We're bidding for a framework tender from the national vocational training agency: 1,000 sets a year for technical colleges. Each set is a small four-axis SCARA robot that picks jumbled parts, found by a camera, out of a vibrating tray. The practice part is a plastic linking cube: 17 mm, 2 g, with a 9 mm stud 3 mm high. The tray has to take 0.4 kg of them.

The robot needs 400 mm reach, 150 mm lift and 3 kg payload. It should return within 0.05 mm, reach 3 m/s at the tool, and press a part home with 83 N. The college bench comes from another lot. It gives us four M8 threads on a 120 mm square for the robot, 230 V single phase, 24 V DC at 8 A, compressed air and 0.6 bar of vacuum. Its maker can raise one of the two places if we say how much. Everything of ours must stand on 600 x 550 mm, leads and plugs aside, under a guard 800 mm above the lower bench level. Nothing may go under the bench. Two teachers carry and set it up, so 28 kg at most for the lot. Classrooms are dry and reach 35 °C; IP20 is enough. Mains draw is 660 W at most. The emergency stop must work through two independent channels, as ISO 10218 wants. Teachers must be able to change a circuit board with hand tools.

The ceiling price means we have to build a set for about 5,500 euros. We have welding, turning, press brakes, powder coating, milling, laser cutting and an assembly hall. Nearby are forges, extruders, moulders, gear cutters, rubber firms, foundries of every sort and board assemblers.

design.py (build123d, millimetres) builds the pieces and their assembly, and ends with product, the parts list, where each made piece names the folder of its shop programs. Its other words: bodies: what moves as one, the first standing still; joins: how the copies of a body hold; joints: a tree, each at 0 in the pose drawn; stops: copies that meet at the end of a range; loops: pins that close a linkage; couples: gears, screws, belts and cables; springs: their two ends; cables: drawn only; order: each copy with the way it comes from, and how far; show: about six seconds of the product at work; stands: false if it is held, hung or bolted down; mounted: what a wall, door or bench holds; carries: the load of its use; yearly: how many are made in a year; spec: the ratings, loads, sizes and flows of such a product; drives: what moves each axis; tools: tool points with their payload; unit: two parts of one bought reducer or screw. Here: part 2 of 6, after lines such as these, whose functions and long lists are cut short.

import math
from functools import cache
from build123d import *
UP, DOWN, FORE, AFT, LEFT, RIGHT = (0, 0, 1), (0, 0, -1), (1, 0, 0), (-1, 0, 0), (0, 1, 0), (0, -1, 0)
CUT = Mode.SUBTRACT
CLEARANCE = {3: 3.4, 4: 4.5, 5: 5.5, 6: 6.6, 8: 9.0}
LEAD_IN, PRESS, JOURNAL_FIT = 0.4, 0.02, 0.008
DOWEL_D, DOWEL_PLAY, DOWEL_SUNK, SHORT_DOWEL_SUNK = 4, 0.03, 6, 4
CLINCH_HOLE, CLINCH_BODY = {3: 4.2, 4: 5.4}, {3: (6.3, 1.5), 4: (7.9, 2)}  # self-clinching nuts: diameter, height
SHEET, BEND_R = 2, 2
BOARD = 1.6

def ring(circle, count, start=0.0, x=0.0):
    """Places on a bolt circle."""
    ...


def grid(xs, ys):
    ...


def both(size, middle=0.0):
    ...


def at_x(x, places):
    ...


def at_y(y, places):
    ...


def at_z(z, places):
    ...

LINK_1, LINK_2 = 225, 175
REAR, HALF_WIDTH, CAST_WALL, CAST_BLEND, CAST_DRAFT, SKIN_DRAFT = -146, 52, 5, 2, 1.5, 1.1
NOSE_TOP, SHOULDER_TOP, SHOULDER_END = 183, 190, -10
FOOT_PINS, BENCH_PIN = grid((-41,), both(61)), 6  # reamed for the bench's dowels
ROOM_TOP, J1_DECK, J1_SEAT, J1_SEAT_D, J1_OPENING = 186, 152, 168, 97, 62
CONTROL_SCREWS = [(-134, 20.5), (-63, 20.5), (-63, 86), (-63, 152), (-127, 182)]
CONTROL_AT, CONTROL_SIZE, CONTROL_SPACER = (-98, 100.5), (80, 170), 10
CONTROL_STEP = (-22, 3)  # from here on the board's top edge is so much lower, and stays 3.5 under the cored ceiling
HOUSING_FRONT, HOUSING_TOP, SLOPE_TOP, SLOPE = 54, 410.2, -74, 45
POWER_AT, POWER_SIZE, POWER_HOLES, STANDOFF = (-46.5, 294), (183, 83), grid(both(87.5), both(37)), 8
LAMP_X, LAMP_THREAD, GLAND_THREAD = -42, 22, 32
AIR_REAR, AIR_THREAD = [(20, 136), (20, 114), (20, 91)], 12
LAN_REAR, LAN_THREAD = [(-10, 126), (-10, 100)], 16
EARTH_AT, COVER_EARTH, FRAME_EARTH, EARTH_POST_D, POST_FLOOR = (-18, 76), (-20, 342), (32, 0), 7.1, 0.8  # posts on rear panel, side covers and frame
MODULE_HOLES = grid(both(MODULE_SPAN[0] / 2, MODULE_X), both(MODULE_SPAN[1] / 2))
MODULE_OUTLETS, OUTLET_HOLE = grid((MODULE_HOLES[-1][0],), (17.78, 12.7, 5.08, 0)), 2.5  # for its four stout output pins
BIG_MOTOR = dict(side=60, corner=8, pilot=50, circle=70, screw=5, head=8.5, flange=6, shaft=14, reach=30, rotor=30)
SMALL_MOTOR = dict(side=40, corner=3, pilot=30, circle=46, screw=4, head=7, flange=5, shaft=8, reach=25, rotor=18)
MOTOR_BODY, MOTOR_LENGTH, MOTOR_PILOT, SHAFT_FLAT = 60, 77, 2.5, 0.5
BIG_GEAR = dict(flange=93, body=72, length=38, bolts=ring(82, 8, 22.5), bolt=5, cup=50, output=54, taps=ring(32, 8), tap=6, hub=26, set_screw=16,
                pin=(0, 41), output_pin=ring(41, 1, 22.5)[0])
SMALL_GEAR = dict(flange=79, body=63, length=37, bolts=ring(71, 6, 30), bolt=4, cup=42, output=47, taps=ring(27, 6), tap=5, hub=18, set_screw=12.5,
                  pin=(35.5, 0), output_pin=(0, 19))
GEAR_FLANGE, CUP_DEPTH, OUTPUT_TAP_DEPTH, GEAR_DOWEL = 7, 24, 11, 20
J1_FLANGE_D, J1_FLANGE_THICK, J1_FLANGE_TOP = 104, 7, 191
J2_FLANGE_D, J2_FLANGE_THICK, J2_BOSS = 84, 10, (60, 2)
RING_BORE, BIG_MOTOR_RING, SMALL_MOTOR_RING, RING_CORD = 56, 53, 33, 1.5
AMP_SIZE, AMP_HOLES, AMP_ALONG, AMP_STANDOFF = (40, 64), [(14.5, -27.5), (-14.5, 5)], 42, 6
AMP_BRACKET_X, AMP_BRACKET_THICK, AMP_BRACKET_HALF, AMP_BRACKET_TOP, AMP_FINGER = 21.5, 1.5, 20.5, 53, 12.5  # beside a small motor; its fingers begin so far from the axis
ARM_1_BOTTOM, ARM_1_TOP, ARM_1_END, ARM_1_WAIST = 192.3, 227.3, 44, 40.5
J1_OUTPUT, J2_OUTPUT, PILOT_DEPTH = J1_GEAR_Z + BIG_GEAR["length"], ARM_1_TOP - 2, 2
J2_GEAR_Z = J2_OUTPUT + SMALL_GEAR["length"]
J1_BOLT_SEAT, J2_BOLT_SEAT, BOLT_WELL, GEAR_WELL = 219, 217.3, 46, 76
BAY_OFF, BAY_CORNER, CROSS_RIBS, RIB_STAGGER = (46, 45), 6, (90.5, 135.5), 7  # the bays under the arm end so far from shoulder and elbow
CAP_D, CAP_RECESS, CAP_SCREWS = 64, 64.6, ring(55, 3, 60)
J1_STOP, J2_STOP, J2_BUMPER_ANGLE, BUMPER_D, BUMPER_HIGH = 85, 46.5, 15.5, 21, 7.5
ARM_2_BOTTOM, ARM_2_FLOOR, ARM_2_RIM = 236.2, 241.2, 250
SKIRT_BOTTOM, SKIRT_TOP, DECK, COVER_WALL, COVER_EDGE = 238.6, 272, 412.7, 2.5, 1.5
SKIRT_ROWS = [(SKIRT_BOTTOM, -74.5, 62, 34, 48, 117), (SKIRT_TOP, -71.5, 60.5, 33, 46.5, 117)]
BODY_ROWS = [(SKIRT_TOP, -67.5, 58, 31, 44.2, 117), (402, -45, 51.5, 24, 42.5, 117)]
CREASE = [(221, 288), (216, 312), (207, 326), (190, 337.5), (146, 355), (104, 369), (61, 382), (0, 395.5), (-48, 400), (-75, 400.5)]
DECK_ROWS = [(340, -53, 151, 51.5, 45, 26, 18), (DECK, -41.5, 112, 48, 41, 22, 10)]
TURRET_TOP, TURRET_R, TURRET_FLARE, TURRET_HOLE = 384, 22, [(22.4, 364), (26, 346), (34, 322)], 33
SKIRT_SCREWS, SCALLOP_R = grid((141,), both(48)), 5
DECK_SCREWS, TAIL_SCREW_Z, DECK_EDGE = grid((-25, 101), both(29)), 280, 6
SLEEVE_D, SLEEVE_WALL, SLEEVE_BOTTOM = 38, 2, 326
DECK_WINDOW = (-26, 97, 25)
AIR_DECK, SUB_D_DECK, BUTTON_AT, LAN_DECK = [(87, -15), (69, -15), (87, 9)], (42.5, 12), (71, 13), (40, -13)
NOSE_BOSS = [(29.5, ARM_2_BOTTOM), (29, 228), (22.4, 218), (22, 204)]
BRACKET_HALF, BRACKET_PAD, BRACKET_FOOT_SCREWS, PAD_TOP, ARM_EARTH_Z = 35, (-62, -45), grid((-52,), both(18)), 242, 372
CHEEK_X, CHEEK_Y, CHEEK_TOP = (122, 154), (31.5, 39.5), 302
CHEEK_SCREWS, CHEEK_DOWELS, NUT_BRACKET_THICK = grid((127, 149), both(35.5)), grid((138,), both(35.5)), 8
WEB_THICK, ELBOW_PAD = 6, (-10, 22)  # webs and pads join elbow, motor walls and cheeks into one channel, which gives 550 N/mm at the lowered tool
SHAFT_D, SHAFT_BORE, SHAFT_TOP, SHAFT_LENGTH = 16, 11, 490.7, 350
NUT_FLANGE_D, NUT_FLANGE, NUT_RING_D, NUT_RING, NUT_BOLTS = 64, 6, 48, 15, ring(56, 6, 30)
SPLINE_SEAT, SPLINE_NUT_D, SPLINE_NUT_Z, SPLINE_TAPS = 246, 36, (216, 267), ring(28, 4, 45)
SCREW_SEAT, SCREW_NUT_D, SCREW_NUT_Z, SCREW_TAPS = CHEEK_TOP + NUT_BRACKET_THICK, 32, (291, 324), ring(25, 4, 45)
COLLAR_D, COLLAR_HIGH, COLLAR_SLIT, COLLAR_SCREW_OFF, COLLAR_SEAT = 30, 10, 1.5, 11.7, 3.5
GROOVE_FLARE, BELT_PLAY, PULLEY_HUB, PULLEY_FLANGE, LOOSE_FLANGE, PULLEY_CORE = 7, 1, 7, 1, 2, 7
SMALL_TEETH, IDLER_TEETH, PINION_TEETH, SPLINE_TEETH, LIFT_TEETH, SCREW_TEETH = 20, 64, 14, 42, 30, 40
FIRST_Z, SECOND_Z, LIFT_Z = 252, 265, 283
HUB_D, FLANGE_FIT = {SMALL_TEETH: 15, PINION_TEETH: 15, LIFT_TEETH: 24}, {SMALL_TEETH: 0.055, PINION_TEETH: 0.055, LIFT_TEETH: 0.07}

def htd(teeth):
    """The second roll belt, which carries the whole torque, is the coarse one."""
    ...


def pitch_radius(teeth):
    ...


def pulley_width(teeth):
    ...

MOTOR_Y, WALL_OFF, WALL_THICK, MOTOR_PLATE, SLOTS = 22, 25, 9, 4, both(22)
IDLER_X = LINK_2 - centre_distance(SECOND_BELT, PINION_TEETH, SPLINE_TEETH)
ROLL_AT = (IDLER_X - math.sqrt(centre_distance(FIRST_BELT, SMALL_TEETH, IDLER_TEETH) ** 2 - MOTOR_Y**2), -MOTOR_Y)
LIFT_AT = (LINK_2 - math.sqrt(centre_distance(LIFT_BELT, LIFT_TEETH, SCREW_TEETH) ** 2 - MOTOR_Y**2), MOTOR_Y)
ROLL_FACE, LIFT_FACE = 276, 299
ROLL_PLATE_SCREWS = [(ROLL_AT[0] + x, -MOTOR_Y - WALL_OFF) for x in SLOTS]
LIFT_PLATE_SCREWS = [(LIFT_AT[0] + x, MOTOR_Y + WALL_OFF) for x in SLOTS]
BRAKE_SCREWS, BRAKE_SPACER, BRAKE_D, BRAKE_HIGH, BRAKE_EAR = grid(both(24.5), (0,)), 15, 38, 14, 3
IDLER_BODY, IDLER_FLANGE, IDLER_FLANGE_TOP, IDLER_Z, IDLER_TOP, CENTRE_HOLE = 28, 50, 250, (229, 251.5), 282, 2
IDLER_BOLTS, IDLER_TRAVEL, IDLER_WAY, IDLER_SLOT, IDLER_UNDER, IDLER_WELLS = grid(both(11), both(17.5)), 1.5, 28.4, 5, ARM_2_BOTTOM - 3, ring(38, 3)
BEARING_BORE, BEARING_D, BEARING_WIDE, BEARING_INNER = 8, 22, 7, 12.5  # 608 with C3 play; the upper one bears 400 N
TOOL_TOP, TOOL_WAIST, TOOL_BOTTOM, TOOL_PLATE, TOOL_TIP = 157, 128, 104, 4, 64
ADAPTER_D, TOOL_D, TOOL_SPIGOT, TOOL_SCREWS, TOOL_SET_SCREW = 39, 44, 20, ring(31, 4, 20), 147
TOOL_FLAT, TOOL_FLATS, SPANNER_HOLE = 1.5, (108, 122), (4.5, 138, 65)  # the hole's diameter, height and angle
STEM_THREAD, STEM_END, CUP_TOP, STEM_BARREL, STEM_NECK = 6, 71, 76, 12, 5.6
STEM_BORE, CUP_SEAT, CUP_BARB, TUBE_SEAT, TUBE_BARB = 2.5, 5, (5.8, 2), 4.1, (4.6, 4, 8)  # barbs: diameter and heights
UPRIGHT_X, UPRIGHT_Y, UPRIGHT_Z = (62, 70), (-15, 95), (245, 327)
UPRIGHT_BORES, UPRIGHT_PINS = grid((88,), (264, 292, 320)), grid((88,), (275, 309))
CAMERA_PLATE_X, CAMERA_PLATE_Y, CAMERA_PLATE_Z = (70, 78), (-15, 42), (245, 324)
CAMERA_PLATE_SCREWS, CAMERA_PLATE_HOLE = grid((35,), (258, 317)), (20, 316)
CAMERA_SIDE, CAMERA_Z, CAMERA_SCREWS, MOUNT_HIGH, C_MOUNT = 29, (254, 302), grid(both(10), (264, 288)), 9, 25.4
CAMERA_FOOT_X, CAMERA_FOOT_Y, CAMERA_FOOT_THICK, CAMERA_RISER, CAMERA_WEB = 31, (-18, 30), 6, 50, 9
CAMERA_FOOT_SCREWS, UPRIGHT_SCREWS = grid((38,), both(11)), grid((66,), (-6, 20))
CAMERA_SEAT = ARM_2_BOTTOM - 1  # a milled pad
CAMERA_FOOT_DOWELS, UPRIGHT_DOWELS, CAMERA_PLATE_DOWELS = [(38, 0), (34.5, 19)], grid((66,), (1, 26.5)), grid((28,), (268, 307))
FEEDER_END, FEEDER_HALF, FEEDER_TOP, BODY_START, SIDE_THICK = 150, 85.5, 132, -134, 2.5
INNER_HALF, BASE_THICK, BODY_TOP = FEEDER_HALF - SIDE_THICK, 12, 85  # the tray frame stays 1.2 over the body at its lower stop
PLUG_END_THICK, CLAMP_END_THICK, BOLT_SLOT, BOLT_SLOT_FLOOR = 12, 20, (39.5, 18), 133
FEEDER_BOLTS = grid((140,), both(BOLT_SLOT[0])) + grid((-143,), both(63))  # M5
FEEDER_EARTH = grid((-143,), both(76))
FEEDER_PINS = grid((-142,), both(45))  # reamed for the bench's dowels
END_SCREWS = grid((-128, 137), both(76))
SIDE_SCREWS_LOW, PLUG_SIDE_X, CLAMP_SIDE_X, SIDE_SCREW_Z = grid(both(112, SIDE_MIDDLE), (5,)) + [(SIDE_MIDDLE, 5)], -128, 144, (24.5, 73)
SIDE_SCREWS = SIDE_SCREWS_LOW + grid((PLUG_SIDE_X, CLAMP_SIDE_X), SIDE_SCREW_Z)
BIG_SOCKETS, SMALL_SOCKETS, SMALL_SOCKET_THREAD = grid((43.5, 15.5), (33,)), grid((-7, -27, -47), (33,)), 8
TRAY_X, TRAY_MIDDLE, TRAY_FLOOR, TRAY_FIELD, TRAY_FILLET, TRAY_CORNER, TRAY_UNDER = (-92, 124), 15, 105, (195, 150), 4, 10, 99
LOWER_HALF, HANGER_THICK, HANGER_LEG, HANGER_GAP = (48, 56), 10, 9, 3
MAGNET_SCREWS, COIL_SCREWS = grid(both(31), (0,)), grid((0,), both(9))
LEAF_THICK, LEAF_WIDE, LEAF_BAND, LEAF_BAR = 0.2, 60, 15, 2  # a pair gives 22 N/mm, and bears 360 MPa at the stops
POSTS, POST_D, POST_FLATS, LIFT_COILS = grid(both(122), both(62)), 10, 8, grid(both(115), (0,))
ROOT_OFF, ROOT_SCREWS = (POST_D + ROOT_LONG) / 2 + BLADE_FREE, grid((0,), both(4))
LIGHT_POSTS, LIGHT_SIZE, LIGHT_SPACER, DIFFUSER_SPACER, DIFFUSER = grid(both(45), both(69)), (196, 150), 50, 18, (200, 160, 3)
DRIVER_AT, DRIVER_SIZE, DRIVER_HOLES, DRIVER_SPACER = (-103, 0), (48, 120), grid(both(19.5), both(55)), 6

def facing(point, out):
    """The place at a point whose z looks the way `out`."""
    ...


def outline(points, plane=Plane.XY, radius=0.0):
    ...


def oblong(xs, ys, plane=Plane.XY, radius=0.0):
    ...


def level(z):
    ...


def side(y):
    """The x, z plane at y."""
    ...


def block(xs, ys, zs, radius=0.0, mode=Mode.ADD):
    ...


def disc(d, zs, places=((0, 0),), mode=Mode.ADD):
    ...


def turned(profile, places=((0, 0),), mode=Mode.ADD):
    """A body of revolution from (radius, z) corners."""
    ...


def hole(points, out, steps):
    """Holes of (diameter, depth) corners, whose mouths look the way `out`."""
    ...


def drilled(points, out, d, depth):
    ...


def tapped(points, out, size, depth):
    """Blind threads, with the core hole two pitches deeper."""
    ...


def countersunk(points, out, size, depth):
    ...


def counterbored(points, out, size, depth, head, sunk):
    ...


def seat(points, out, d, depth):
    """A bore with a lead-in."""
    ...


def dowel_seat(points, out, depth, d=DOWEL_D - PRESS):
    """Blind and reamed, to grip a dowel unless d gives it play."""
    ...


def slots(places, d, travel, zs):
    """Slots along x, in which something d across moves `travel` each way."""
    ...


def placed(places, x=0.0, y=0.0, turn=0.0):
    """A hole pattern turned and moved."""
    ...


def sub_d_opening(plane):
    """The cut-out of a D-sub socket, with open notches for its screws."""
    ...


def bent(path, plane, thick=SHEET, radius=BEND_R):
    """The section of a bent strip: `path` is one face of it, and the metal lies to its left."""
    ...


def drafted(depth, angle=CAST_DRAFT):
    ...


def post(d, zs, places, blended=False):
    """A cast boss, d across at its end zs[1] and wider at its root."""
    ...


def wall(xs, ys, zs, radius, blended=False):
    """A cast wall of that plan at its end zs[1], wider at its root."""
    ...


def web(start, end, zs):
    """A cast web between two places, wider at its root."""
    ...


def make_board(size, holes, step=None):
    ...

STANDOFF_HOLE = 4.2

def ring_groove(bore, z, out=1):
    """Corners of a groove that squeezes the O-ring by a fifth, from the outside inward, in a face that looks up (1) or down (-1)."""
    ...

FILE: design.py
def make_shoulder_flange():
    """z = 0 is the motor's face. An O-ring on each side shuts the grease room; all screws lie outside both."""
    top, rim, face, c = J1_FLANGE_TOP - J1_SEAT, NOSE_TOP - J1_SEAT + 0.3, J1_FLANGE_THICK, LEAD_IN
    bore, pilot, nest = BIG_MOTOR["pilot"] / 2, J1_SEAT_D / 2 - 0.02, BIG_GEAR["flange"] / 2
    with BuildPart() as part:
        turned([(bore + c, 0), *ring_groove(BIG_MOTOR_RING, 0, -1)[::-1], (pilot - c, 0), (pilot, c), (pilot, rim), (J1_FLANGE_D / 2, rim), (J1_FLANGE_D / 2, top - c), (J1_FLANGE_D / 2 - c, top),
                (nest + c, top), (nest, top - c), (nest, face), *ring_groove(RING_BORE, face), (bore, face), (bore, c)])
        drilled(at_z(0, BIG_GEAR["bolts"]), DOWN, CLEARANCE[BIG_GEAR["bolt"]], face)
        drilled(at_z(0, [BIG_GEAR["pin"]]), DOWN, DOWEL_D + DOWEL_PLAY, face)
        drilled(at_z(0, ring(BIG_MOTOR["circle"], 4, 45)), DOWN, BIG_MOTOR["screw"], face)
    return part.part


CONTROL_HOLES = [(x - CONTROL_AT[0], CONTROL_AT[1] - z) for x, z in CONTROL_SCREWS]


def make_control_board():
    return make_board(CONTROL_SIZE, CONTROL_HOLES, CONTROL_STEP)


def make_power_board():
    return make_board(POWER_SIZE, POWER_HOLES)


def make_conversion_board():
    with BuildPart() as part:
        add(make_board(POWER_SIZE, POWER_HOLES + MODULE_HOLES))
        drilled(at_z(BOARD, MODULE_OUTLETS), UP, OUTLET_HOLE, BOARD)
    return part.part


def make_amplifier_board():
    return make_board(AMP_SIZE, AMP_HOLES)


# ======== Arm 1


def arm_1_plan(z, inset):
    with BuildSketch(level(z)) as sketch:
        with Locations((0, 0), (LINK_1, 0)):
            Circle(ARM_1_END - inset)
        with Locations((LINK_1 / 2, 0)):
            Rectangle(LINK_1, 2 * (ARM_1_WAIST - inset))
        fillet([v for v in sketch.vertices() if abs(abs(v.Y) - ARM_1_WAIST + inset) < 0.01], 80 + inset)
    return sketch.sketch


def cast_pocket(xs, ys, zs):
    """A bay under arm 1. At the elbow it follows the gear's well, so that no heavy wedge stands beside it."""
    with BuildPart() as part:
        with BuildSketch(level(zs[0])) as plan:
            add(oblong(xs, ys))
            with Locations((LINK_1, 0)):
                Circle(BAY_OFF[1], mode=CUT)
            fillet(plan.vertices(), BAY_CORNER)
        extrude(plan.sketch, zs[1] - zs[0], dir=UP, taper=CAST_DRAFT)
        fillet(part.edges().group_by(Axis.Z)[-1], 2.5)
    return part.part


@cache
def arm_1_casting():
    """Hollow from below, with a spine and cross ribs, of which the outer pair is staggered."""
    high, rib = ARM_1_TOP - ARM_1_BOTTOM, CAST_WALL / 2
    with BuildPart() as part:
        loft([arm_1_plan(ARM_1_BOTTOM, 0), arm_1_plan(ARM_1_TOP, drafted(high, SKIN_DRAFT))], ruled=True)
        fillet(part.edges().group_by(Axis.Z)[-1], 1.5)
        for way in (-1, 1):
            inner, outer = CROSS_RIBS[0], CROSS_RIBS[1] + way * RIB_STAGGER
            for xs in ((BAY_OFF[0], inner - rib), (inner + rib, outer - rib), (outer + rib, LINK_1)):
                add(cast_pocket(xs, (way * rib, way * (ARM_1_WAIST - CAST_WALL)), (ARM_1_BOTTOM, ARM_1_TOP - CAST_WALL)), mode=CUT)
        post(15, (ARM_1_TOP - CAST_WALL, ARM_1_BOTTOM), [(J1_STOP, 0)], blended=True)
        post(15, (ARM_1_TOP - CAST_WALL, ARM_1_BOTTOM + 15), [(LINK_1 - J2_STOP, 0)], blended=True)
        for x, roof in ((0, J1_OUTPUT - PILOT_DEPTH), (LINK_1, J2_BOLT_SEAT - 1.5)):
            turned([(0, ARM_1_BOTTOM), (GEAR_WELL / 2 + drafted(roof - ARM_1_BOTTOM), ARM_1_BOTTOM), (GEAR_WELL / 2, roof - 1), (GEAR_WELL / 2 - 1, roof), (0, roof)], [(x, 0)], CUT)
    return part.part


J2_OUTPUT_BOLTS, J2_OUTPUT_PIN = placed(SMALL_GEAR["taps"], LINK_1), placed([SMALL_GEAR["output_pin"]], LINK_1, turn=180)


def make_arm_1():
    with BuildPart() as part:
        add(arm_1_casting())
        seat([(0, 0, J1_OUTPUT - PILOT_DEPTH)], DOWN, BIG_GEAR["output"], PILOT_DEPTH)
        hole([(0, 0, ARM_1_TOP)], UP, [(CAP_RECESS, 0), (CAP_RECESS, SHEET), (BOLT_WELL, SHEET), (BOLT_WELL, ARM_1_TOP - J1_BOLT_SEAT)])
        drilled(at_z(J1_BOLT_SEAT, BIG_GEAR["taps"]), UP, CLEARANCE[BIG_GEAR["tap"]], J1_BOLT_SEAT - J1_OUTPUT)
        tapped(at_z(ARM_1_TOP - SHEET, CAP_SCREWS), UP, 3, 7)
        seat([(LINK_1, 0, ARM_1_TOP)], UP, SMALL_GEAR["output"], PILOT_DEPTH)
        disc(BOLT_WELL, (ARM_1_BOTTOM, J2_BOLT_SEAT), [(LINK_1, 0)], CUT)
        drilled(at_z(J2_OUTPUT, J2_OUTPUT_BOLTS), UP, CLEARANCE[SMALL_GEAR["tap"]], J2_OUTPUT - J2_BOLT_SEAT)
        drilled(at_z(J1_BOLT_SEAT, [BIG_GEAR["output_pin"]]), UP, DOWEL_D - PRESS, J1_BOLT_SEAT - J1_OUTPUT)
        drilled(at_z(J2_OUTPUT, J2_OUTPUT_PIN), UP, DOWEL_D - PRESS, J2_OUTPUT - J2_BOLT_SEAT)
        tapped([(J1_STOP, 0, ARM_1_BOTTOM)], DOWN, 8, 14)
        tapped([(LINK_1 - J2_STOP, 0, ARM_1_TOP)], UP, 8, 14)
    return part.part


def make_arm_cap():
    with BuildPart() as part:
        disc(CAP_D, (0, SHEET))
        countersunk(at_z(SHEET, CAP_SCREWS), UP, 3, SHEET)
    return part.part


# ======== Arm 2


def arm_2_plan(z, tail, half, corner, nose_r, full, inset=0.0):
    """Round tail corners, parallel flanks, and a taper to a nose that is round about the shaft."""
    half, corner, nose_r, tail = half - inset, corner - inset, nose_r - inset, tail + inset
    taper = math.atan2(half, LINK_2 - full) - math.asin(nose_r / math.hypot(half, LINK_2 - full))
    touch = (LINK_2 + nose_r * math.sin(taper), nose_r * math.cos(taper))
    with BuildSketch(level(z)) as sketch:
        with BuildLine():
            Polyline(touch, (full, half), (tail, half), (tail, -half), (full, -half), (touch[0], -touch[1]))
            ThreePointArc((touch[0], -touch[1]), (LINK_2 + nose_r, 0), touch)
        make_face()
        fillet(sketch.vertices().group_by(Axis.X)[1], 110)
        fillet(sketch.vertices().group_by(Axis.X)[0], corner)
    return sketch.sketch


def deck_plan(z, tail, front, half, front_half, corner, front_corner, inset=0.0):
    corners = [(tail + inset, half - inset), (40, half - inset), (front - 1.15 * inset, front_half - inset)]
    with BuildSketch(level(z)) as sketch:
        Polygon(*[(x, -y) for x, y in corners], *corners[::-1], align=None)
        fillet(sketch.vertices().group_by(Axis.X)[1], 250)
        fillet(sketch.vertices().group_by(Axis.X)[0], corner - inset)
        fillet(sketch.vertices().group_by(Axis.X)[-1], front_corner - inset)
    return sketch.sketch


def between(rows, z):
    """The row at height z."""
    share = (z - rows[0][0]) / (rows[1][0] - rows[0][0])
    return [a + (b - a) * share for a, b in zip(*rows)]


def over_crease(inset):
    """Side view of all that lies over the cover's shoulder."""
    line = Edge.make_spline([Vector(p) for p in CREASE])
    points = [line.position_at(k / 24) + line.tangent_at(k / 24).rotate(Axis.Z, 90) * inset for k in range(25)]
    with BuildSketch(side(-80)) as sketch:
        with BuildLine():
            Spline(*points)
            Polyline(points[-1], (points[-1].X, 450), (240, 450), (240, points[0].Y), points[0])
        make_face()
    return sketch.sketch


@cache
def arm_cover_form(inset):
    """The cover's outside, or with inset its inside."""
    with BuildPart() as deck:
        loft([deck_plan(*DECK_ROWS[0], inset), deck_plan(*between(DECK_ROWS, DECK - inset), inset)], ruled=True)
        if not inset:
            fillet(deck.edges().group_by(Axis.Z)[-1], 3)
    with BuildPart() as turret:
        flare = [(r - inset, z) for r, z in TURRET_FLARE]
        with BuildSketch(Plane.XZ):
            with BuildLine():
                Polyline(flare[-1], (0, flare[-1][1]), (0, TURRET_TOP - inset), (TURRET_R - inset, TURRET_TOP - inset), flare[0])
                ThreePointArc(*flare)
            make_face()
        revolve(axis=Axis.Z)
        if not inset:
            fillet(turret.edges().group_by(Axis.Z)[-1], 1.5)
    floor = SKIRT_TOP - inset
    with BuildPart() as skirt:
        loft([arm_2_plan(*SKIRT_ROWS[0], inset), arm_2_plan(*between(SKIRT_ROWS, floor), inset)], ruled=True)
        if not inset:
            fillet(skirt.edges().group_by(Axis.Z)[-1], COVER_EDGE)
    with BuildPart() as part:
        loft([arm_2_plan(*between(BODY_ROWS, SKIRT_TOP - 2 * COVER_WALL), inset), arm_2_plan(*BODY_ROWS[1], inset)], ruled=True)
        extrude(over_crease(inset), 160, dir=LEFT, mode=CUT)
        if not inset:
            fillet(part.faces().sort_by(Axis.Z)[-1].edges(), COVER_EDGE)
        add(deck.part)
        add(Pos(LINK_2, 0, 0) * turret.part)
        for x, y in SKIRT_SCREWS:  # flutes over the skirt's screws
            sizes = [(floor, SCALLOP_R + inset), (floor + 100, SCALLOP_R + inset + drafted(100, 0.6))]
            loft([oblong(both(r, x), (y - math.copysign(r, y), 1.6 * y), level(z), r - 0.1) for z, r in sizes], ruled=True, mode=CUT)
        add(skirt.part)
    return part.part


TAIL_LEAN = math.atan2(BODY_ROWS[1][1] - BODY_ROWS[0][1], BODY_ROWS[1][0] - BODY_ROWS[0][0])
TAIL_OUT = (-math.cos(TAIL_LEAN), 0, math.sin(TAIL_LEAN))
TAIL_SCREW = (between(BODY_ROWS, TAIL_SCREW_Z)[1], 0, TAIL_SCREW_Z)


@cache
def arm_cover_openings():
    """What the cavity's steel leaves open."""
    x0, x1, half = DECK_WINDOW
    lean = drafted(COVER_WALL, 3)
    with BuildPart() as part:
        loft([oblong((x0, x1), both(half), level(DECK - COVER_WALL), 10), oblong((x0 - lean, x1 + lean), both(half + lean), level(DECK), 10 + lean)], ruled=True)
        disc(TURRET_HOLE, (TURRET_TOP - COVER_WALL, TURRET_TOP), [(LINK_2, 0)])
        disc(CLEARANCE[4], (DECK - COVER_WALL, DECK), DECK_SCREWS)
        disc(CLEARANCE[4], (SKIRT_TOP - COVER_WALL, SKIRT_TOP), SKIRT_SCREWS)
    return part.part


def make_arm_cover():
    with BuildPart() as part:
        add(arm_cover_form(0))
        add(arm_cover_form(COVER_WALL), mode=CUT)
        add(arm_cover_openings(), mode=CUT)
        drilled([TAIL_SCREW], TAIL_OUT, CLEARANCE[4], COVER_WALL + 1)
    return part.part


SLEEVE_LONG = TURRET_TOP - COVER_WALL - SLEEVE_BOTTOM


def make_turret_sleeve():
    """Keeps fingers from the belts while the shaft is down."""
    with BuildPart() as part:
        disc(SLEEVE_D, (0, SLEEVE_LONG))
        disc(SLEEVE_D - 2 * SLEEVE_WALL, (0, SLEEVE_LONG), mode=CUT)
    return part.part


J2_SEAT = J2_GEAR_Z - GEAR_FLANGE
J2_FACE = J2_GEAR_Z + J2_FLANGE_THICK
BUMPERS = [(J2_STOP * math.cos(math.radians(a)), J2_STOP * math.sin(math.radians(a))) for a in both(J2_BUMPER_ANGLE)]
SKIRT_BOSS_TOP = SKIRT_TOP - COVER_WALL
IDLER_SCREWS, IDLER_BOSS = placed(IDLER_BOLTS, IDLER_X), IDLER_FLANGE + 2 * IDLER_TRAVEL
CAMERA_BOSSES, CAMERA_SEAT_DOWELS = placed(CAMERA_FOOT_SCREWS, LINK_2), placed(CAMERA_FOOT_DOWELS, LINK_2)
J2_PIN = placed([SMALL_GEAR["pin"]], turn=180)


@cache
def chassis_casting(stock=0.0):
    """Arm 2 with `stock` on the seats that are milled."""
    gap, root = COVER_WALL + 0.6, ARM_2_FLOOR - 0.2
    rim = between(SKIRT_ROWS, ARM_2_RIM)
    with BuildPart() as part:
        loft([arm_2_plan(*between(SKIRT_ROWS, ARM_2_BOTTOM), gap), arm_2_plan(*rim, gap)], ruled=True)
        loft([arm_2_plan(ARM_2_FLOOR, *rim[1:], gap + 4.5), arm_2_plan(*rim, gap + 4)], ruled=True, mode=CUT)
        post(SMALL_GEAR["flange"] + 2, (root, J2_SEAT + stock), [(0, 0)], blended=True)
        post(NUT_FLANGE_D + 2, (root, SPLINE_SEAT + stock), [(LINK_2, 0)], blended=True)
        post(IDLER_BOSS, (root, PAD_TOP + stock), [(IDLER_X, 0)])
        for zs in ((root, ARM_2_RIM), (ARM_2_BOTTOM, CAMERA_SEAT - stock)):
            wall(both(4.5, CAMERA_BOSSES[1][0]), both(CAMERA_BOSSES[1][1] + 4.5), zs, 4.4)
            post(9, zs, CAMERA_SEAT_DOWELS[1:])
        wall((LINK_2 + NUT_RING_D / 2 - 2, CAMERA_BOSSES[1][0]), both(CAMERA_SEAT_DOWELS[1][1] + 1), (root, SPLINE_SEAT - 0.5), 2)
        wall((33.5, BUMPERS[1][0] + 7), both(BUMPERS[1][1] + 7), (root, ARM_2_RIM), 6)
        post(8, (root, SKIRT_BOSS_TOP + stock), SKIRT_SCREWS)
        wall(BRACKET_PAD, both(BRACKET_HALF - 8), (root, PAD_TOP + stock), 3)
        for (x, y), face in ((ROLL_AT, ROLL_FACE), (LIFT_AT, LIFT_FACE)):
            wall(both(SLOTS[1] + 5, x), both(WALL_THICK / 2, y + math.copysign(WALL_OFF, y)), (root, face - MOTOR_PLATE + stock), 4, blended=True)
            beam, cheek, boss, edge = [math.copysign(v, y) for v in (MOTOR_Y + WALL_OFF, sum(CHEEK_Y) / 2, SMALL_GEAR["body"] / 2 - 4, rim[2] - gap - 2)]
            wall((ELBOW_PAD[0], x + SLOTS[1] + 5), (beam, edge), (root, ARM_2_RIM), 2)
            wall(ELBOW_PAD, (boss, beam), (root, J2_SEAT - 1), 3)
            web((x + SLOTS[0], beam), (ELBOW_PAD[0] + WEB_THICK / 2 + 1, beam), (root, ROLL_FACE - MOTOR_PLATE - 1))
            web((x + SLOTS[1], beam), (CHEEK_X[0] + 4, cheek), (root, face - MOTOR_PLATE - 1))
        for way in (-1, 1):
            wall(CHEEK_X, [way * y for y in CHEEK_Y], (root, CHEEK_TOP + stock), 3, blended=True)
            wall(both(2.5, SKIRT_SCREWS[0][0]), (way * CHEEK_Y[0] + way * 2, way * 47), (root, SKIRT_BOSS_TOP - 4), 1)
        turned([(0, ARM_2_BOTTOM), *NOSE_BOSS, (0, NOSE_BOSS[-1][1])], [(LINK_2, 0)])
        post(IDLER_BOSS, (ARM_2_BOTTOM, IDLER_UNDER), [(IDLER_X, 0)])
        for way in (-1, 1):  # gussets under the nose
            foot = [(LINK_2 - 52, way * 28), (LINK_2 - 50, way * 32), (LINK_2 - 16, way * 16), (LINK_2 - 18, way * 12)]
            loft([outline(foot, level(ARM_2_BOTTOM)), outline([(LINK_2 - 24, way * 15.6), (LINK_2 - 22.6, way * 18.4), (LINK_2 - 16.4, way * 15.4), (LINK_2 - 17.8, way * 12.6)], level(222))], ruled=True)
    return part.part


SPLINE_BORES = [(NUT_RING_D, SPLINE_SEAT - NUT_RING - 1), (SPLINE_NUT_D + 2, SPLINE_NUT_Z[0] - 2)]  # diameter, floor


def make_chassis():
    with BuildPart() as part:
        add(chassis_casting())
        seat([(0, 0, J2_SEAT)], UP, SMALL_GEAR["body"], J2_SEAT - ARM_2_BOTTOM)
        tapped(at_z(J2_SEAT, SMALL_GEAR["bolts"]), UP, SMALL_GEAR["bolt"], 12)
        seat([(LINK_2, 0, SPLINE_SEAT)], UP, SPLINE_BORES[0][0], SPLINE_SEAT - SPLINE_BORES[0][1])
        disc(SPLINE_BORES[1][0], (SPLINE_BORES[1][1], SPLINE_SEAT), [(LINK_2, 0)], CUT)
        disc(SHAFT_D + 2, (NOSE_BOSS[-1][1], SPLINE_SEAT), [(LINK_2, 0)], CUT)
        tapped([(LINK_2 + x, y, SPLINE_SEAT) for x, y in NUT_BOLTS], UP, 4, 7.2)
        slots([(IDLER_X, 0)], IDLER_WAY, IDLER_TRAVEL, (IDLER_UNDER, PAD_TOP))
        slots(IDLER_SCREWS, IDLER_SLOT, IDLER_TRAVEL, (IDLER_UNDER, PAD_TOP))
        tapped(at_z(CHEEK_TOP, CHEEK_SCREWS), UP, 4, 10)
        dowel_seat(at_z(CHEEK_TOP, CHEEK_DOWELS) + at_z(J2_SEAT, J2_PIN), UP, DOWEL_SUNK)
        tapped(at_z(ROLL_FACE - MOTOR_PLATE, ROLL_PLATE_SCREWS) + at_z(LIFT_FACE - MOTOR_PLATE, LIFT_PLATE_SCREWS), UP, 4, 11)
        tapped(at_z(SKIRT_BOSS_TOP, SKIRT_SCREWS), UP, 4, 9)
        tapped(at_z(CAMERA_SEAT, CAMERA_BOSSES), DOWN, 4, 9.5)
        dowel_seat(at_z(CAMERA_SEAT, CAMERA_SEAT_DOWELS), DOWN, SHORT_DOWEL_SUNK)
        drilled(at_z(ARM_2_BOTTOM, BUMPERS), DOWN, 8, ARM_2_RIM - ARM_2_BOTTOM)
        countersunk(at_z(ARM_2_BOTTOM, BRACKET_FOOT_SCREWS), DOWN, 4, PAD_TOP - ARM_2_BOTTOM)
    return part.part


def make_elbow_flange():
    """z = 0 is the motor's face; the gear nests on the other side. The motor's holes are blind, so that no grease passes the O-rings."""
    face, top, c = J2_FLANGE_THICK, J2_FLANGE_THICK + 3, LEAD_IN
    bore, outer, nest, (boss, rim) = SMALL_MOTOR["pilot"] / 2, J2_FLANGE_D / 2, SMALL_GEAR["flange"] / 2, J2_BOSS
    with BuildPart() as part:
        turned([(bore + c, 0), *ring_groove(SMALL_MOTOR_RING, 0, -1)[::-1], (boss / 2, 0), (boss / 2, rim), (outer - c, rim), (outer, rim + c), (outer, top - c), (outer - c, top),
                (nest + c, top), (nest, top - c), (nest, face), *ring_groove(RING_BORE, face), (bore, face), (bore, c)])
        drilled(at_z(rim, SMALL_GEAR["bolts"]), DOWN, CLEARANCE[SMALL_GEAR["bolt"]], face - rim)
        drilled(at_z(rim, [SMALL_GEAR["pin"]]), DOWN, DOWEL_D + DOWEL_PLAY, face - rim)
        tapped(at_z(0, ring(SMALL_MOTOR["circle"], 4, 45)), DOWN, SMALL_MOTOR["screw"], 6.5)
    return part.part


def make_nut_bracket():
    """About the shaft."""
    half, rear = CHEEK_Y[1] - 0.5, CHEEK_X[0] - LINK_2
    with BuildPart() as part:
        with BuildSketch():
            Polygon((rear, -half), (-18, -half), (10, -32), (10, 32), (-18, half), (rear, half), align=None)
            Circle(33.5)
        extrude(amount=NUT_BRACKET_THICK)
        seat([(0, 0, NUT_BRACKET_THICK)], UP, NUT_RING_D, NUT_BRACKET_THICK)
        drilled(at_z(0, NUT_BOLTS), DOWN, 4, NUT_BRACKET_THICK)
        drilled([(x - LINK_2, y, 0) for x, y in CHEEK_SCREWS], DOWN, CLEARANCE[4], NUT_BRACKET_THICK)
        drilled([(x - LINK_2, y, 0) for x, y in CHEEK_DOWELS], DOWN, DOWEL_D + DOWEL_PLAY, NUT_BRACKET_THICK)
    return part.part


def make_motor_plate():
    """The slots set the belt's tension."""
    with BuildPart() as part:
        with BuildSketch():
            add(oblong(both(SLOTS[1] + 6.5), (-SMALL_MOTOR["side"] / 2, WALL_OFF + 5), radius=3))
            Circle(SMALL_MOTOR["pilot"] / 2 + 0.1, mode=CUT)
            with Locations(*grid(SLOTS, (WALL_OFF,))):
                SlotCenterToCenter(3, CLEARANCE[4], mode=CUT)
        extrude(amount=MOTOR_PLATE)
        drilled(at_z(0, ring(SMALL_MOTOR["circle"], 4, 45)), DOWN, SMALL_MOTOR["screw"], MOTOR_PLATE)
        drilled(at_z(0, BRAKE_SCREWS), DOWN, 3, MOTOR_PLATE)
    return part.part


AMP_ON_MOTOR = [(x, AMP_ALONG + y) for x, y in AMP_HOLES]
AMP_PLACE = facing((AMP_BRACKET_X + AMP_STANDOFF, 0, AMP_ALONG), FORE)
MOTOR_HOLES = ring(SMALL_MOTOR["circle"], 4, -45)  # the first two lie on the amplifier's side

def make_amplifier_bracket():
    """About its motor. Its two fingers lie on the motor's flange, under two of the flange's screws."""
    foot, thick = SMALL_MOTOR["flange"], AMP_BRACKET_THICK
    outer, path = AMP_BRACKET_X + thick, [(AMP_FINGER, foot), (AMP_BRACKET_X + thick, foot), (AMP_BRACKET_X + thick, AMP_BRACKET_TOP)]
    with BuildPart() as part:
        extrude(bent(path, side(-AMP_BRACKET_HALF), thick, thick), 2 * AMP_BRACKET_HALF, dir=LEFT)
        extrude(oblong(both(AMP_FINGER), (0, foot + 3 * thick), Plane.YZ, 1), outer, dir=FORE, mode=CUT)
        fillet([e for e in part.edges().filter_by(Axis.Z).group_by(Axis.X)[0] if abs(e.center().Y) < AMP_FINGER + 1], SMALL_MOTOR["head"] / 2)
        fillet(part.edges().filter_by(Axis.X).group_by(Axis.Z)[-1], 3)
        drilled(at_z(foot + thick, MOTOR_HOLES[:2]), UP, CLEARANCE[SMALL_MOTOR["screw"]], thick)
        drilled(at_x(outer, AMP_ON_MOTOR), FORE, STANDOFF_HOLE, thick)
    return part.part


BRACKET_OFF = COVER_WALL + 0.04
ARM_EARTH = (between(BODY_ROWS, ARM_EARTH_Z)[1] + BRACKET_OFF, 0, ARM_EARTH_Z)


def make_harness_bracket():
    """Stands against the cover's tail and carries the conduit and the user's connectors."""
    low, high = 262, 388
    foot, knee = [between(BODY_ROWS, z)[1] + BRACKET_OFF for z in (low, high)]
    path = [(DECK_SCREWS[-1][0] + DECK_EDGE, HOUSING_TOP), (knee + 9, HOUSING_TOP), (knee, high), (foot, low), (foot + 3, PAD_TOP), (BRACKET_FOOT_SCREWS[0][0] + 7, PAD_TOP)]
    with BuildPart() as part:
        extrude(bent(path, side(-BRACKET_HALF)), 2 * BRACKET_HALF, dir=LEFT)
        for way in (-1, 1):
            block((-80, DECK_SCREWS[0][0] - DECK_EDGE), (way * 24, way * BRACKET_HALF), (PAD_TOP, HOUSING_TOP), mode=CUT)
        drilled(at_z(PAD_TOP, BRACKET_FOOT_SCREWS), DOWN, CLINCH_HOLE[4], SHEET)
        drilled([TAIL_SCREW], TAIL_OUT, CLINCH_HOLE[4], COVER_WALL + SHEET + 1)
        drilled([ARM_EARTH], TAIL_OUT, EARTH_POST_D, SHEET)
        drilled(at_z(HOUSING_TOP, DECK_SCREWS), UP, CLINCH_HOLE[4], SHEET)
        for places, d in (([(0, 0)], GLAND_THREAD), (AIR_DECK + [BUTTON_AT], AIR_THREAD), ([LAN_DECK], LAN_THREAD)):
            drilled(at_z(HOUSING_TOP, places), UP, d + 0.4, SHEET)
        sub_d_opening(Plane((*SUB_D_DECK, HOUSING_TOP), x_dir=FORE, z_dir=UP))
    return part.part


# ======== Belt drives


def tip_radius(teeth):
    return pitch_radius(teeth) - htd(teeth)["line"]


def toothed(teeth):
    """Section of an HTD pulley: round roots, flared flanks and rounded tips."""
    form, rim, flare = htd(teeth), tip_radius(teeth), math.radians(GROOVE_FLARE)
    floor = rim - form["deep"]
    x, y = floor + form["root"] * (1 - math.sin(flare)), form["root"] * math.cos(flare)
    far, wide = x + form["deep"] * math.cos(flare), y + form["deep"] * math.sin(flare)
    with BuildSketch() as groove:
        with BuildLine():
            ThreePointArc((x, y), (floor, 0), (x, -y))
            Polyline((x, -y), (far, -wide), (far, wide), (x, y))
        make_face()
    with BuildSketch() as sketch:
        Circle(rim)
        with PolarLocations(0, teeth, 180 / teeth):
            add(groove.sketch, mode=CUT)
        fillet([v for v in sketch.vertices() if math.hypot(v.X, v.Y) > rim - 0.01 and math.dist((v.X, v.Y), (rim, 0)) > 0.01], form["tip"])
    return sketch.sketch


def set_screw_at(teeth):
    """In the small pulley's hub; in the others it is sunk through a tooth."""
    return pulley_width(teeth) + PULLEY_FLANGE + 3 if teeth == SMALL_TEETH else pulley_width(teeth) / 2


def flatted(d):
    """A bore that takes its torque from the shaft's flat."""
    with BuildSketch() as sketch:
        Circle(d / 2)
        add(oblong((d / 2 - SHAFT_FLAT + DOWEL_PLAY, d), both(d)), mode=CUT)
    return sketch.sketch


def pulley_bore(low, top):
    mouth = BEARING_BORE + 2 * LEAD_IN
    hole([(0, 0, top)], UP, [(mouth, 0), (PULLEY_CORE, (mouth - PULLEY_CORE) / 2), (PULLEY_CORE, top - low)])
    extrude(Pos(0, 0, low) * flatted(BEARING_BORE), top - low, dir=UP, mode=CUT)


def flange_radius(teeth):
    return round(2 * tip_radius(teeth) + 4) / 2


def flanged_pulley(teeth, with_hub):
    """z = 0 is the teeth's lower end, under which the second flange is pressed on."""
    hub, rim, wide, c = HUB_D[teeth] / 2, flange_radius(teeth), pulley_width(teeth), 0.3
    fit, face = hub + FLANGE_FIT[teeth] / 2, wide + PULLEY_FLANGE
    top = wide + PULLEY_HUB if with_hub else face
    with BuildPart() as part:
        extrude(toothed(teeth), wide)
        turned([(0, -LOOSE_FLANGE), (fit - c, -LOOSE_FLANGE), (fit, c - LOOSE_FLANGE), (fit, wide), (rim, wide), (rim, face), (0, face)])
        if with_hub:
            turned([(0, face), (hub, face), (hub, top - c), (hub - c, top), (0, top)])
        pulley_bore(-LOOSE_FLANGE, top)
        drilled([(rim, 0, set_screw_at(teeth))], FORE, 3, rim)
    return part.part


def make_small_pulley():
    return flanged_pulley(SMALL_TEETH, True)


def make_idler_pinion():
    """It has no hub, so that the lift belt passes over it."""
    return flanged_pulley(PINION_TEETH, False)


def make_lift_pulley():
    """It has no hub, so that the motor's shaft reaches through it into the brake."""
    return flanged_pulley(LIFT_TEETH, False)


def pulley_flange(teeth):
    """Its top is coned to lead the belt in."""
    bore, rim = HUB_D[teeth] / 2, flange_radius(teeth)
    with BuildPart() as part:
        turned([(bore, -LOOSE_FLANGE), (rim, -LOOSE_FLANGE), (rim, -0.3), (rim - 1.5, 0), (bore, 0)])
    return part.part


def make_small_pulley_flange():
    return pulley_flange(SMALL_TEETH)


def make_idler_pinion_flange():
    return pulley_flange(PINION_TEETH)


def make_lift_pulley_flange():
    return pulley_flange(LIFT_TEETH)


def make_idler_pulley():
    """Its nose bears on the upper bearing's inner ring. Three wells lighten it, and the set screw's thread begins in one."""
    nose, well, wide = IDLER_Z[1] - FIRST_Z, IDLER_WELLS[0][0], pulley_width(IDLER_TEETH)
    with BuildPart() as part:
        extrude(toothed(IDLER_TEETH), wide)
        disc(11, (nose, 0))
        pulley_bore(nose, wide)
        drilled(at_z(0, IDLER_WELLS), DOWN, 8.5, wide)
        drilled([(well, 0, set_screw_at(IDLER_TEETH))], FORE, 3, well)
        drilled([(well, 0, set_screw_at(IDLER_TEETH))], AFT, CLEARANCE[3], well)
    return part.part


NUT_PULLEY_SEAT = 6.8  # of its screws' heads


def nut_pulley(teeth, nut, taps):
    """z = 0 is the side that is centred on the nut."""
    wide = pulley_width(teeth)
    with BuildPart() as part:
        extrude(toothed(teeth), wide)
        seat([(0, 0, 0)], DOWN, nut, PILOT_DEPTH)
        disc(SHAFT_D + 1, (0, wide), mode=CUT)
        counterbored(at_z(wide, taps), UP, 3, wide, 6, wide - NUT_PULLEY_SEAT)
    return part.part


def make_spline_pulley():
    return nut_pulley(SPLINE_TEETH, SPLINE_NUT_D, SPLINE_TAPS)


def make_screw_pulley():
    return nut_pulley(SCREW_TEETH, SCREW_NUT_D, SCREW_TAPS)


def make_idler_housing():
    """It slides in the chassis to tension the second belt: a force gauge draws it back, and its four screws are tightened from under the arm."""
    (low, high), bore, c = IDLER_Z, (BEARING_D - PRESS / 2) / 2, LEAD_IN
    with BuildPart() as part:
        turned([(bore + c, low), (IDLER_BODY / 2 - c, low), (IDLER_BODY / 2, low + c), (IDLER_BODY / 2, PAD_TOP), (IDLER_FLANGE / 2, PAD_TOP), (IDLER_FLANGE / 2, IDLER_FLANGE_TOP),
                (IDLER_BODY / 2, IDLER_FLANGE_TOP), (IDLER_BODY / 2, high),
                (bore + c, high), (bore, high - c), (bore, high - BEARING_WIDE), (bore - 1.5, high - BEARING_WIDE), (bore - 1.5, low + BEARING_WIDE), (bore, low + BEARING_WIDE), (bore, low + c)])
        drilled(at_z(IDLER_FLANGE_TOP, IDLER_BOLTS), UP, 4, IDLER_FLANGE_TOP - PAD_TOP)
    return part.part


def make_idler_shaft():
    """Its journal is m5 for two 608 bearings."""
    r, journal, (low, high), c = BEARING_BORE / 2, (BEARING_BORE + JOURNAL_FIT) / 2, IDLER_Z, LEAD_IN
    with BuildPart() as part:
        turned([(0, low - 1.5), (5.5, low - 1.5), (5.5, low), (journal, low), (journal, high), (r, high + c), (r, IDLER_TOP - c), (r - c, IDLER_TOP),
                (CENTRE_HOLE / 2, IDLER_TOP), (0, IDLER_TOP - CENTRE_HOLE * math.cos(math.pi / 6))])
        block((r - SHAFT_FLAT, journal), both(r), (high, IDLER_TOP), mode=CUT)
    return part.part


# ======== Collars, tool and camera bracket


def make_stop_collar():
    r, z, c = COLLAR_D / 2, COLLAR_HIGH / 2, LEAD_IN
    with BuildPart() as part:
        turned([(SHAFT_D / 2, 0), (r - c, 0), (r, c), (r, COLLAR_HIGH - c), (r - c, COLLAR_HIGH), (SHAFT_D / 2 + c, COLLAR_HIGH), (SHAFT_D / 2, COLLAR_HIGH - c)])
        block((0, r), both(COLLAR_SLIT / 2), (0, COLLAR_HIGH), mode=CUT)
        hole([(COLLAR_SCREW_OFF, r, z)], LEFT, [(6, 0), (6, r - COLLAR_SEAT), (CLEARANCE[3], r - COLLAR_SEAT), (CLEARANCE[3], r), (3, r), (3, 2 * r)])
    return part.part


def make_tool_adapter():
    r, c, floor = ADAPTER_D / 2, 0.8, SHAFT_TOP - SHAFT_LENGTH
    with BuildPart() as part:
        turned([(0, TOOL_WAIST - PILOT_DEPTH), (TOOL_SPIGOT / 2 - 0.32, TOOL_WAIST - PILOT_DEPTH), (TOOL_SPIGOT / 2 - 0.02, TOOL_WAIST - PILOT_DEPTH + 0.3), (TOOL_SPIGOT / 2 - 0.02, TOOL_WAIST),
                (r - c, TOOL_WAIST), (r, TOOL_WAIST + c), (r, TOOL_TOP - c), (r - c, TOOL_TOP), (0, TOOL_TOP)])
        seat([(0, 0, TOOL_TOP)], UP, SHAFT_D, TOOL_TOP - floor)
        disc(SHAFT_BORE, (TOOL_WAIST - PILOT_DEPTH, floor), mode=CUT)
        drilled([(r, 0, TOOL_SET_SCREW)], FORE, 5, r)
        tapped(at_z(TOOL_WAIST, TOOL_SCREWS), DOWN, 3, 8.5)
        d, z, turn = SPANNER_HOLE
        (x, y), = ring(ADAPTER_D, 1, turn)
        drilled([(x, y, z)], (x, y, 0), d, r)
    return part.part


def make_tool_body():
    r, c = TOOL_D / 2, 1.0
    with BuildPart() as part:
        turned([(0, TOOL_BOTTOM), (r - c, TOOL_BOTTOM), (r, TOOL_BOTTOM + c), (r, TOOL_WAIST - 2 * c), (r - 2 * c, TOOL_WAIST), (0, TOOL_WAIST)])
        seat([(0, 0, TOOL_WAIST)], UP, TOOL_SPIGOT, PILOT_DEPTH + 0.5)
        disc(SHAFT_BORE, (TOOL_BOTTOM, TOOL_WAIST), mode=CUT)
        drilled(at_z(TOOL_WAIST, TOOL_SCREWS), UP, CLEARANCE[3], TOOL_WAIST - TOOL_BOTTOM)
        for way in (-1, 1):  # spanner flats
            block((way * (r - TOOL_FLAT), way * r), both(r), TOOL_FLATS, mode=CUT)
    return part.part


def make_tool_plate():
    r, low = TOOL_D / 2 - 1, TOOL_BOTTOM - TOOL_PLATE
    with BuildPart() as part:
        turned([(STEM_THREAD / 2, low - 3), (6, low - 3), (6, low), (r - 1, low), (r, low + 1), (r, TOOL_BOTTOM), (STEM_THREAD / 2, TOOL_BOTTOM)])
        drilled(at_z(TOOL_BOTTOM, TOOL_SCREWS), UP, CLEARANCE[3], TOOL_PLATE)
    return part.part


STEM_SHOULDER = TOOL_BOTTOM - TOOL_PLATE - 3


def make_suction_stem():
    """Barbed at both ends, for the cup and for the vacuum tube, so that it alone carries the air through the tool."""
    top, bore, r, waist = STEM_SHOULDER, STEM_BORE / 2, STEM_THREAD / 2, CUP_TOP + STEM_BARREL
    low, (high, end) = STEM_END + CUP_BARB[1], [TOOL_BOTTOM + z for z in TUBE_BARB[1:]]
    with BuildPart() as part:
        turned([(bore, STEM_END), (2.1, STEM_END), (CUP_BARB[0] / 2, low - 0.5), (CUP_BARB[0] / 2, low), (CUP_SEAT / 2, low), (CUP_SEAT / 2, CUP_TOP), (4, CUP_TOP), (4, waist),
                (STEM_NECK / 2, waist), (STEM_NECK / 2, top - 4), (4, top - 4), (4, top), (r - 0.7, top), (r - 0.7, top + 2), (r, top + 2), (r, TOOL_BOTTOM - 0.7), (r - 0.7, TOOL_BOTTOM),
                (TUBE_SEAT / 2, TOOL_BOTTOM), (TUBE_SEAT / 2, high), (TUBE_BARB[0] / 2, high), (TUBE_BARB[0] / 2, high + 0.5), (1.8, end), (bore, end)])
    return part.part


CAMERA_FOOT_BOTTOM = CAMERA_SEAT - CAMERA_FOOT_THICK


def make_camera_foot():
    with BuildPart() as part:
        block((CAMERA_FOOT_X, UPRIGHT_X[1]), CAMERA_FOOT_Y, (CAMERA_FOOT_BOTTOM, CAMERA_SEAT))
        block((CAMERA_RISER, UPRIGHT_X[1]), CAMERA_FOOT_Y, (CAMERA_SEAT, UPRIGHT_Z[0]))
        block((CAMERA_RISER + CAMERA_WEB, UPRIGHT_X[1]), CAMERA_FOOT_Y, (CAMERA_FOOT_BOTTOM, UPRIGHT_Z[0] - CAMERA_FOOT_THICK), mode=CUT)
        drilled(at_z(CAMERA_SEAT, CAMERA_FOOT_SCREWS), UP, CLEARANCE[4], CAMERA_FOOT_THICK)
        drilled(at_z(UPRIGHT_Z[0], UPRIGHT_SCREWS), UP, CLEARANCE[4], CAMERA_FOOT_THICK)
        drilled(at_z(CAMERA_SEAT, CAMERA_FOOT_DOWELS) + at_z(UPRIGHT_Z[0], UPRIGHT_DOWELS), UP, DOWEL_D + DOWEL_PLAY, CAMERA_FOOT_THICK)
    return part.part


def make_camera_upright():
    front, thick = UPRIGHT_X[1], UPRIGHT_X[1] - UPRIGHT_X[0]
    with BuildPart() as part:
        block(UPRIGHT_X, UPRIGHT_Y, UPRIGHT_Z)
        counterbored(at_x(front, UPRIGHT_BORES), FORE, 4, thick, 8, 4.4)
        drilled(at_x(front, UPRIGHT_PINS), FORE, 4.2, thick)
        drilled(at_x(front, CAMERA_PLATE_SCREWS), FORE, 5, thick)
        tapped(at_z(UPRIGHT_Z[0], UPRIGHT_SCREWS), DOWN, 4, 9.5)
        dowel_seat(at_z(UPRIGHT_Z[0], UPRIGHT_DOWELS), DOWN, SHORT_DOWEL_SUNK)
        dowel_seat(at_x(front, CAMERA_PLATE_DOWELS), FORE, SHORT_DOWEL_SUNK)
    return part.part


def make_camera_plate():
    (back, front), thick = CAMERA_PLATE_X, CAMERA_PLATE_X[1] - CAMERA_PLATE_X[0]
    with BuildPart() as part:
        block(CAMERA_PLATE_X, CAMERA_PLATE_Y, CAMERA_PLATE_Z)
        drilled(at_x(front, CAMERA_PLATE_SCREWS), FORE, CLEARANCE[5], thick)
        drilled(at_x(front, [CAMERA_PLATE_HOLE]), FORE, CLEARANCE[3], thick)
        countersunk(at_x(back, CAMERA_SCREWS), AFT, 3, thick)
        dowel_seat(at_x(back, CAMERA_PLATE_DOWELS), AFT, SHORT_DOWEL_SUNK + 0.5, DOWEL_D + DOWEL_PLAY)
    return part.part


# ======== Feeder. The lower stage hangs on two leaves and swings along; the upper one stands on two more and swings across.
# The tray's frame rides on it by eight blades in two tiers, which let it bounce but not rock. Nothing slides or rolls.

HANGER_HALF = LEAF_WIDE / 2 + HANGER_GAP + HANGER_LEG
HANGER_SCREWS = grid(both(LOWER_HALF[0] - HANGER_THICK / 2), both(HANGER_HALF - HANGER_LEG / 2))
ROOTS = [(x - math.copysign(ROOT_OFF, x), y) for x, y in POSTS]
DRIVER_POSTS = placed(DRIVER_HOLES, *DRIVER_AT)


def make_feeder_base():
    inside = MAGNET_SCREWS + LIGHT_POSTS + DRIVER_POSTS
    with BuildPart() as part:
        block(both(FEEDER_END), both(INNER_HALF), (0, BASE_THICK))
        drilled(at_z(BASE_THICK, FEEDER_BOLTS), UP, CLEARANCE[5], BASE_THICK)
        tapped(at_z(BASE_THICK, placed(inside, TRAY_MIDDLE)), UP, 3, 8)
        tapped(at_z(BASE_THICK, FEEDER_EARTH), UP, 4, 7.5)
        countersunk(at_z(0, END_SCREWS + placed(HANGER_SCREWS, TRAY_MIDDLE)), DOWN, 4, BASE_THICK)
        drilled(at_z(0, FEEDER_PINS), DOWN, BENCH_PIN, BASE_THICK)
        for way in (-1, 1):
            tapped(at_y(way * INNER_HALF, SIDE_SCREWS_LOW), (0, way, 0), 3, 7)
    return part.part


def end_holes(x, screws):
    for way in (-1, 1):
        tapped(at_y(way * INNER_HALF, grid((x,), SIDE_SCREW_Z)), (0, way, 0), 3, 7)
    tapped(at_z(BASE_THICK, screws), DOWN, 4, 7.2)


def make_plug_end():
    with BuildPart() as part:
        block((BODY_START, BODY_START + PLUG_END_THICK), both(INNER_HALF), (BASE_THICK, BODY_TOP))
        drilled(at_x(BODY_START, BIG_SOCKETS), AFT, LAN_THREAD, PLUG_END_THICK)
        drilled(at_x(BODY_START, SMALL_SOCKETS), AFT, SMALL_SOCKET_THREAD, PLUG_END_THICK)
        end_holes(PLUG_SIDE_X, END_SCREWS[:2])
    return part.part


END_ROOMS, END_WEB = [both(10, POSTS[0][1]), both(26), both(10, POSTS[1][1])], 4  # for two posts and a voice coil
END_NOTCHES = [*[(both(3.5, y), both(6, z)) for y, z in grid(both(INNER_HALF), SIDE_SCREW_Z)], (both(7), both(3.5, BASE_THICK))]
NOTCH_DEEP, NOTCH_R = 1.5, 2


def make_clamp_end():
    inner, high = FEEDER_END - CLAMP_END_THICK, (BASE_THICK, BODY_TOP)
    with BuildPart() as part:
        block((inner, FEEDER_END), both(INNER_HALF), high)
        for ys in END_ROOMS:
            block((inner, FEEDER_END - END_WEB), ys, high, mode=CUT)
        for y in both(BOLT_SLOT[0]):
            block((BOLT_SLOT_FLOOR, FEEDER_END), both(BOLT_SLOT[1] / 2, y), high, mode=CUT)
        for ys, zs in END_NOTCHES:
            extrude(oblong(ys, zs, Plane.YZ.offset(FEEDER_END), NOTCH_R), NOTCH_DEEP, dir=AFT, mode=CUT)
        end_holes(CLAMP_SIDE_X, END_SCREWS[2:])
    return part.part


def feeder_side(way):
    with BuildPart() as part:
        extrude(oblong((BODY_START, FEEDER_END), (0, BODY_TOP), side(way * INNER_HALF), 1), SIDE_THICK, dir=(0, way, 0))
        countersunk(at_y(way * FEEDER_HALF, SIDE_SCREWS), (0, way, 0), 3, SIDE_THICK)
    return part.part


def make_feeder_side():
    """The pattern of its holes is the same from both ends, so one piece serves both sides."""
    return feeder_side(-1)


def quartered(quarter):
    """An outline that is symmetric about x and y, from its corners in the first quadrant."""
    half = quarter + [(-u, v) for u, v in quarter[::-1]]
    return half + [(u, -v) for u, v in half[::-1]]
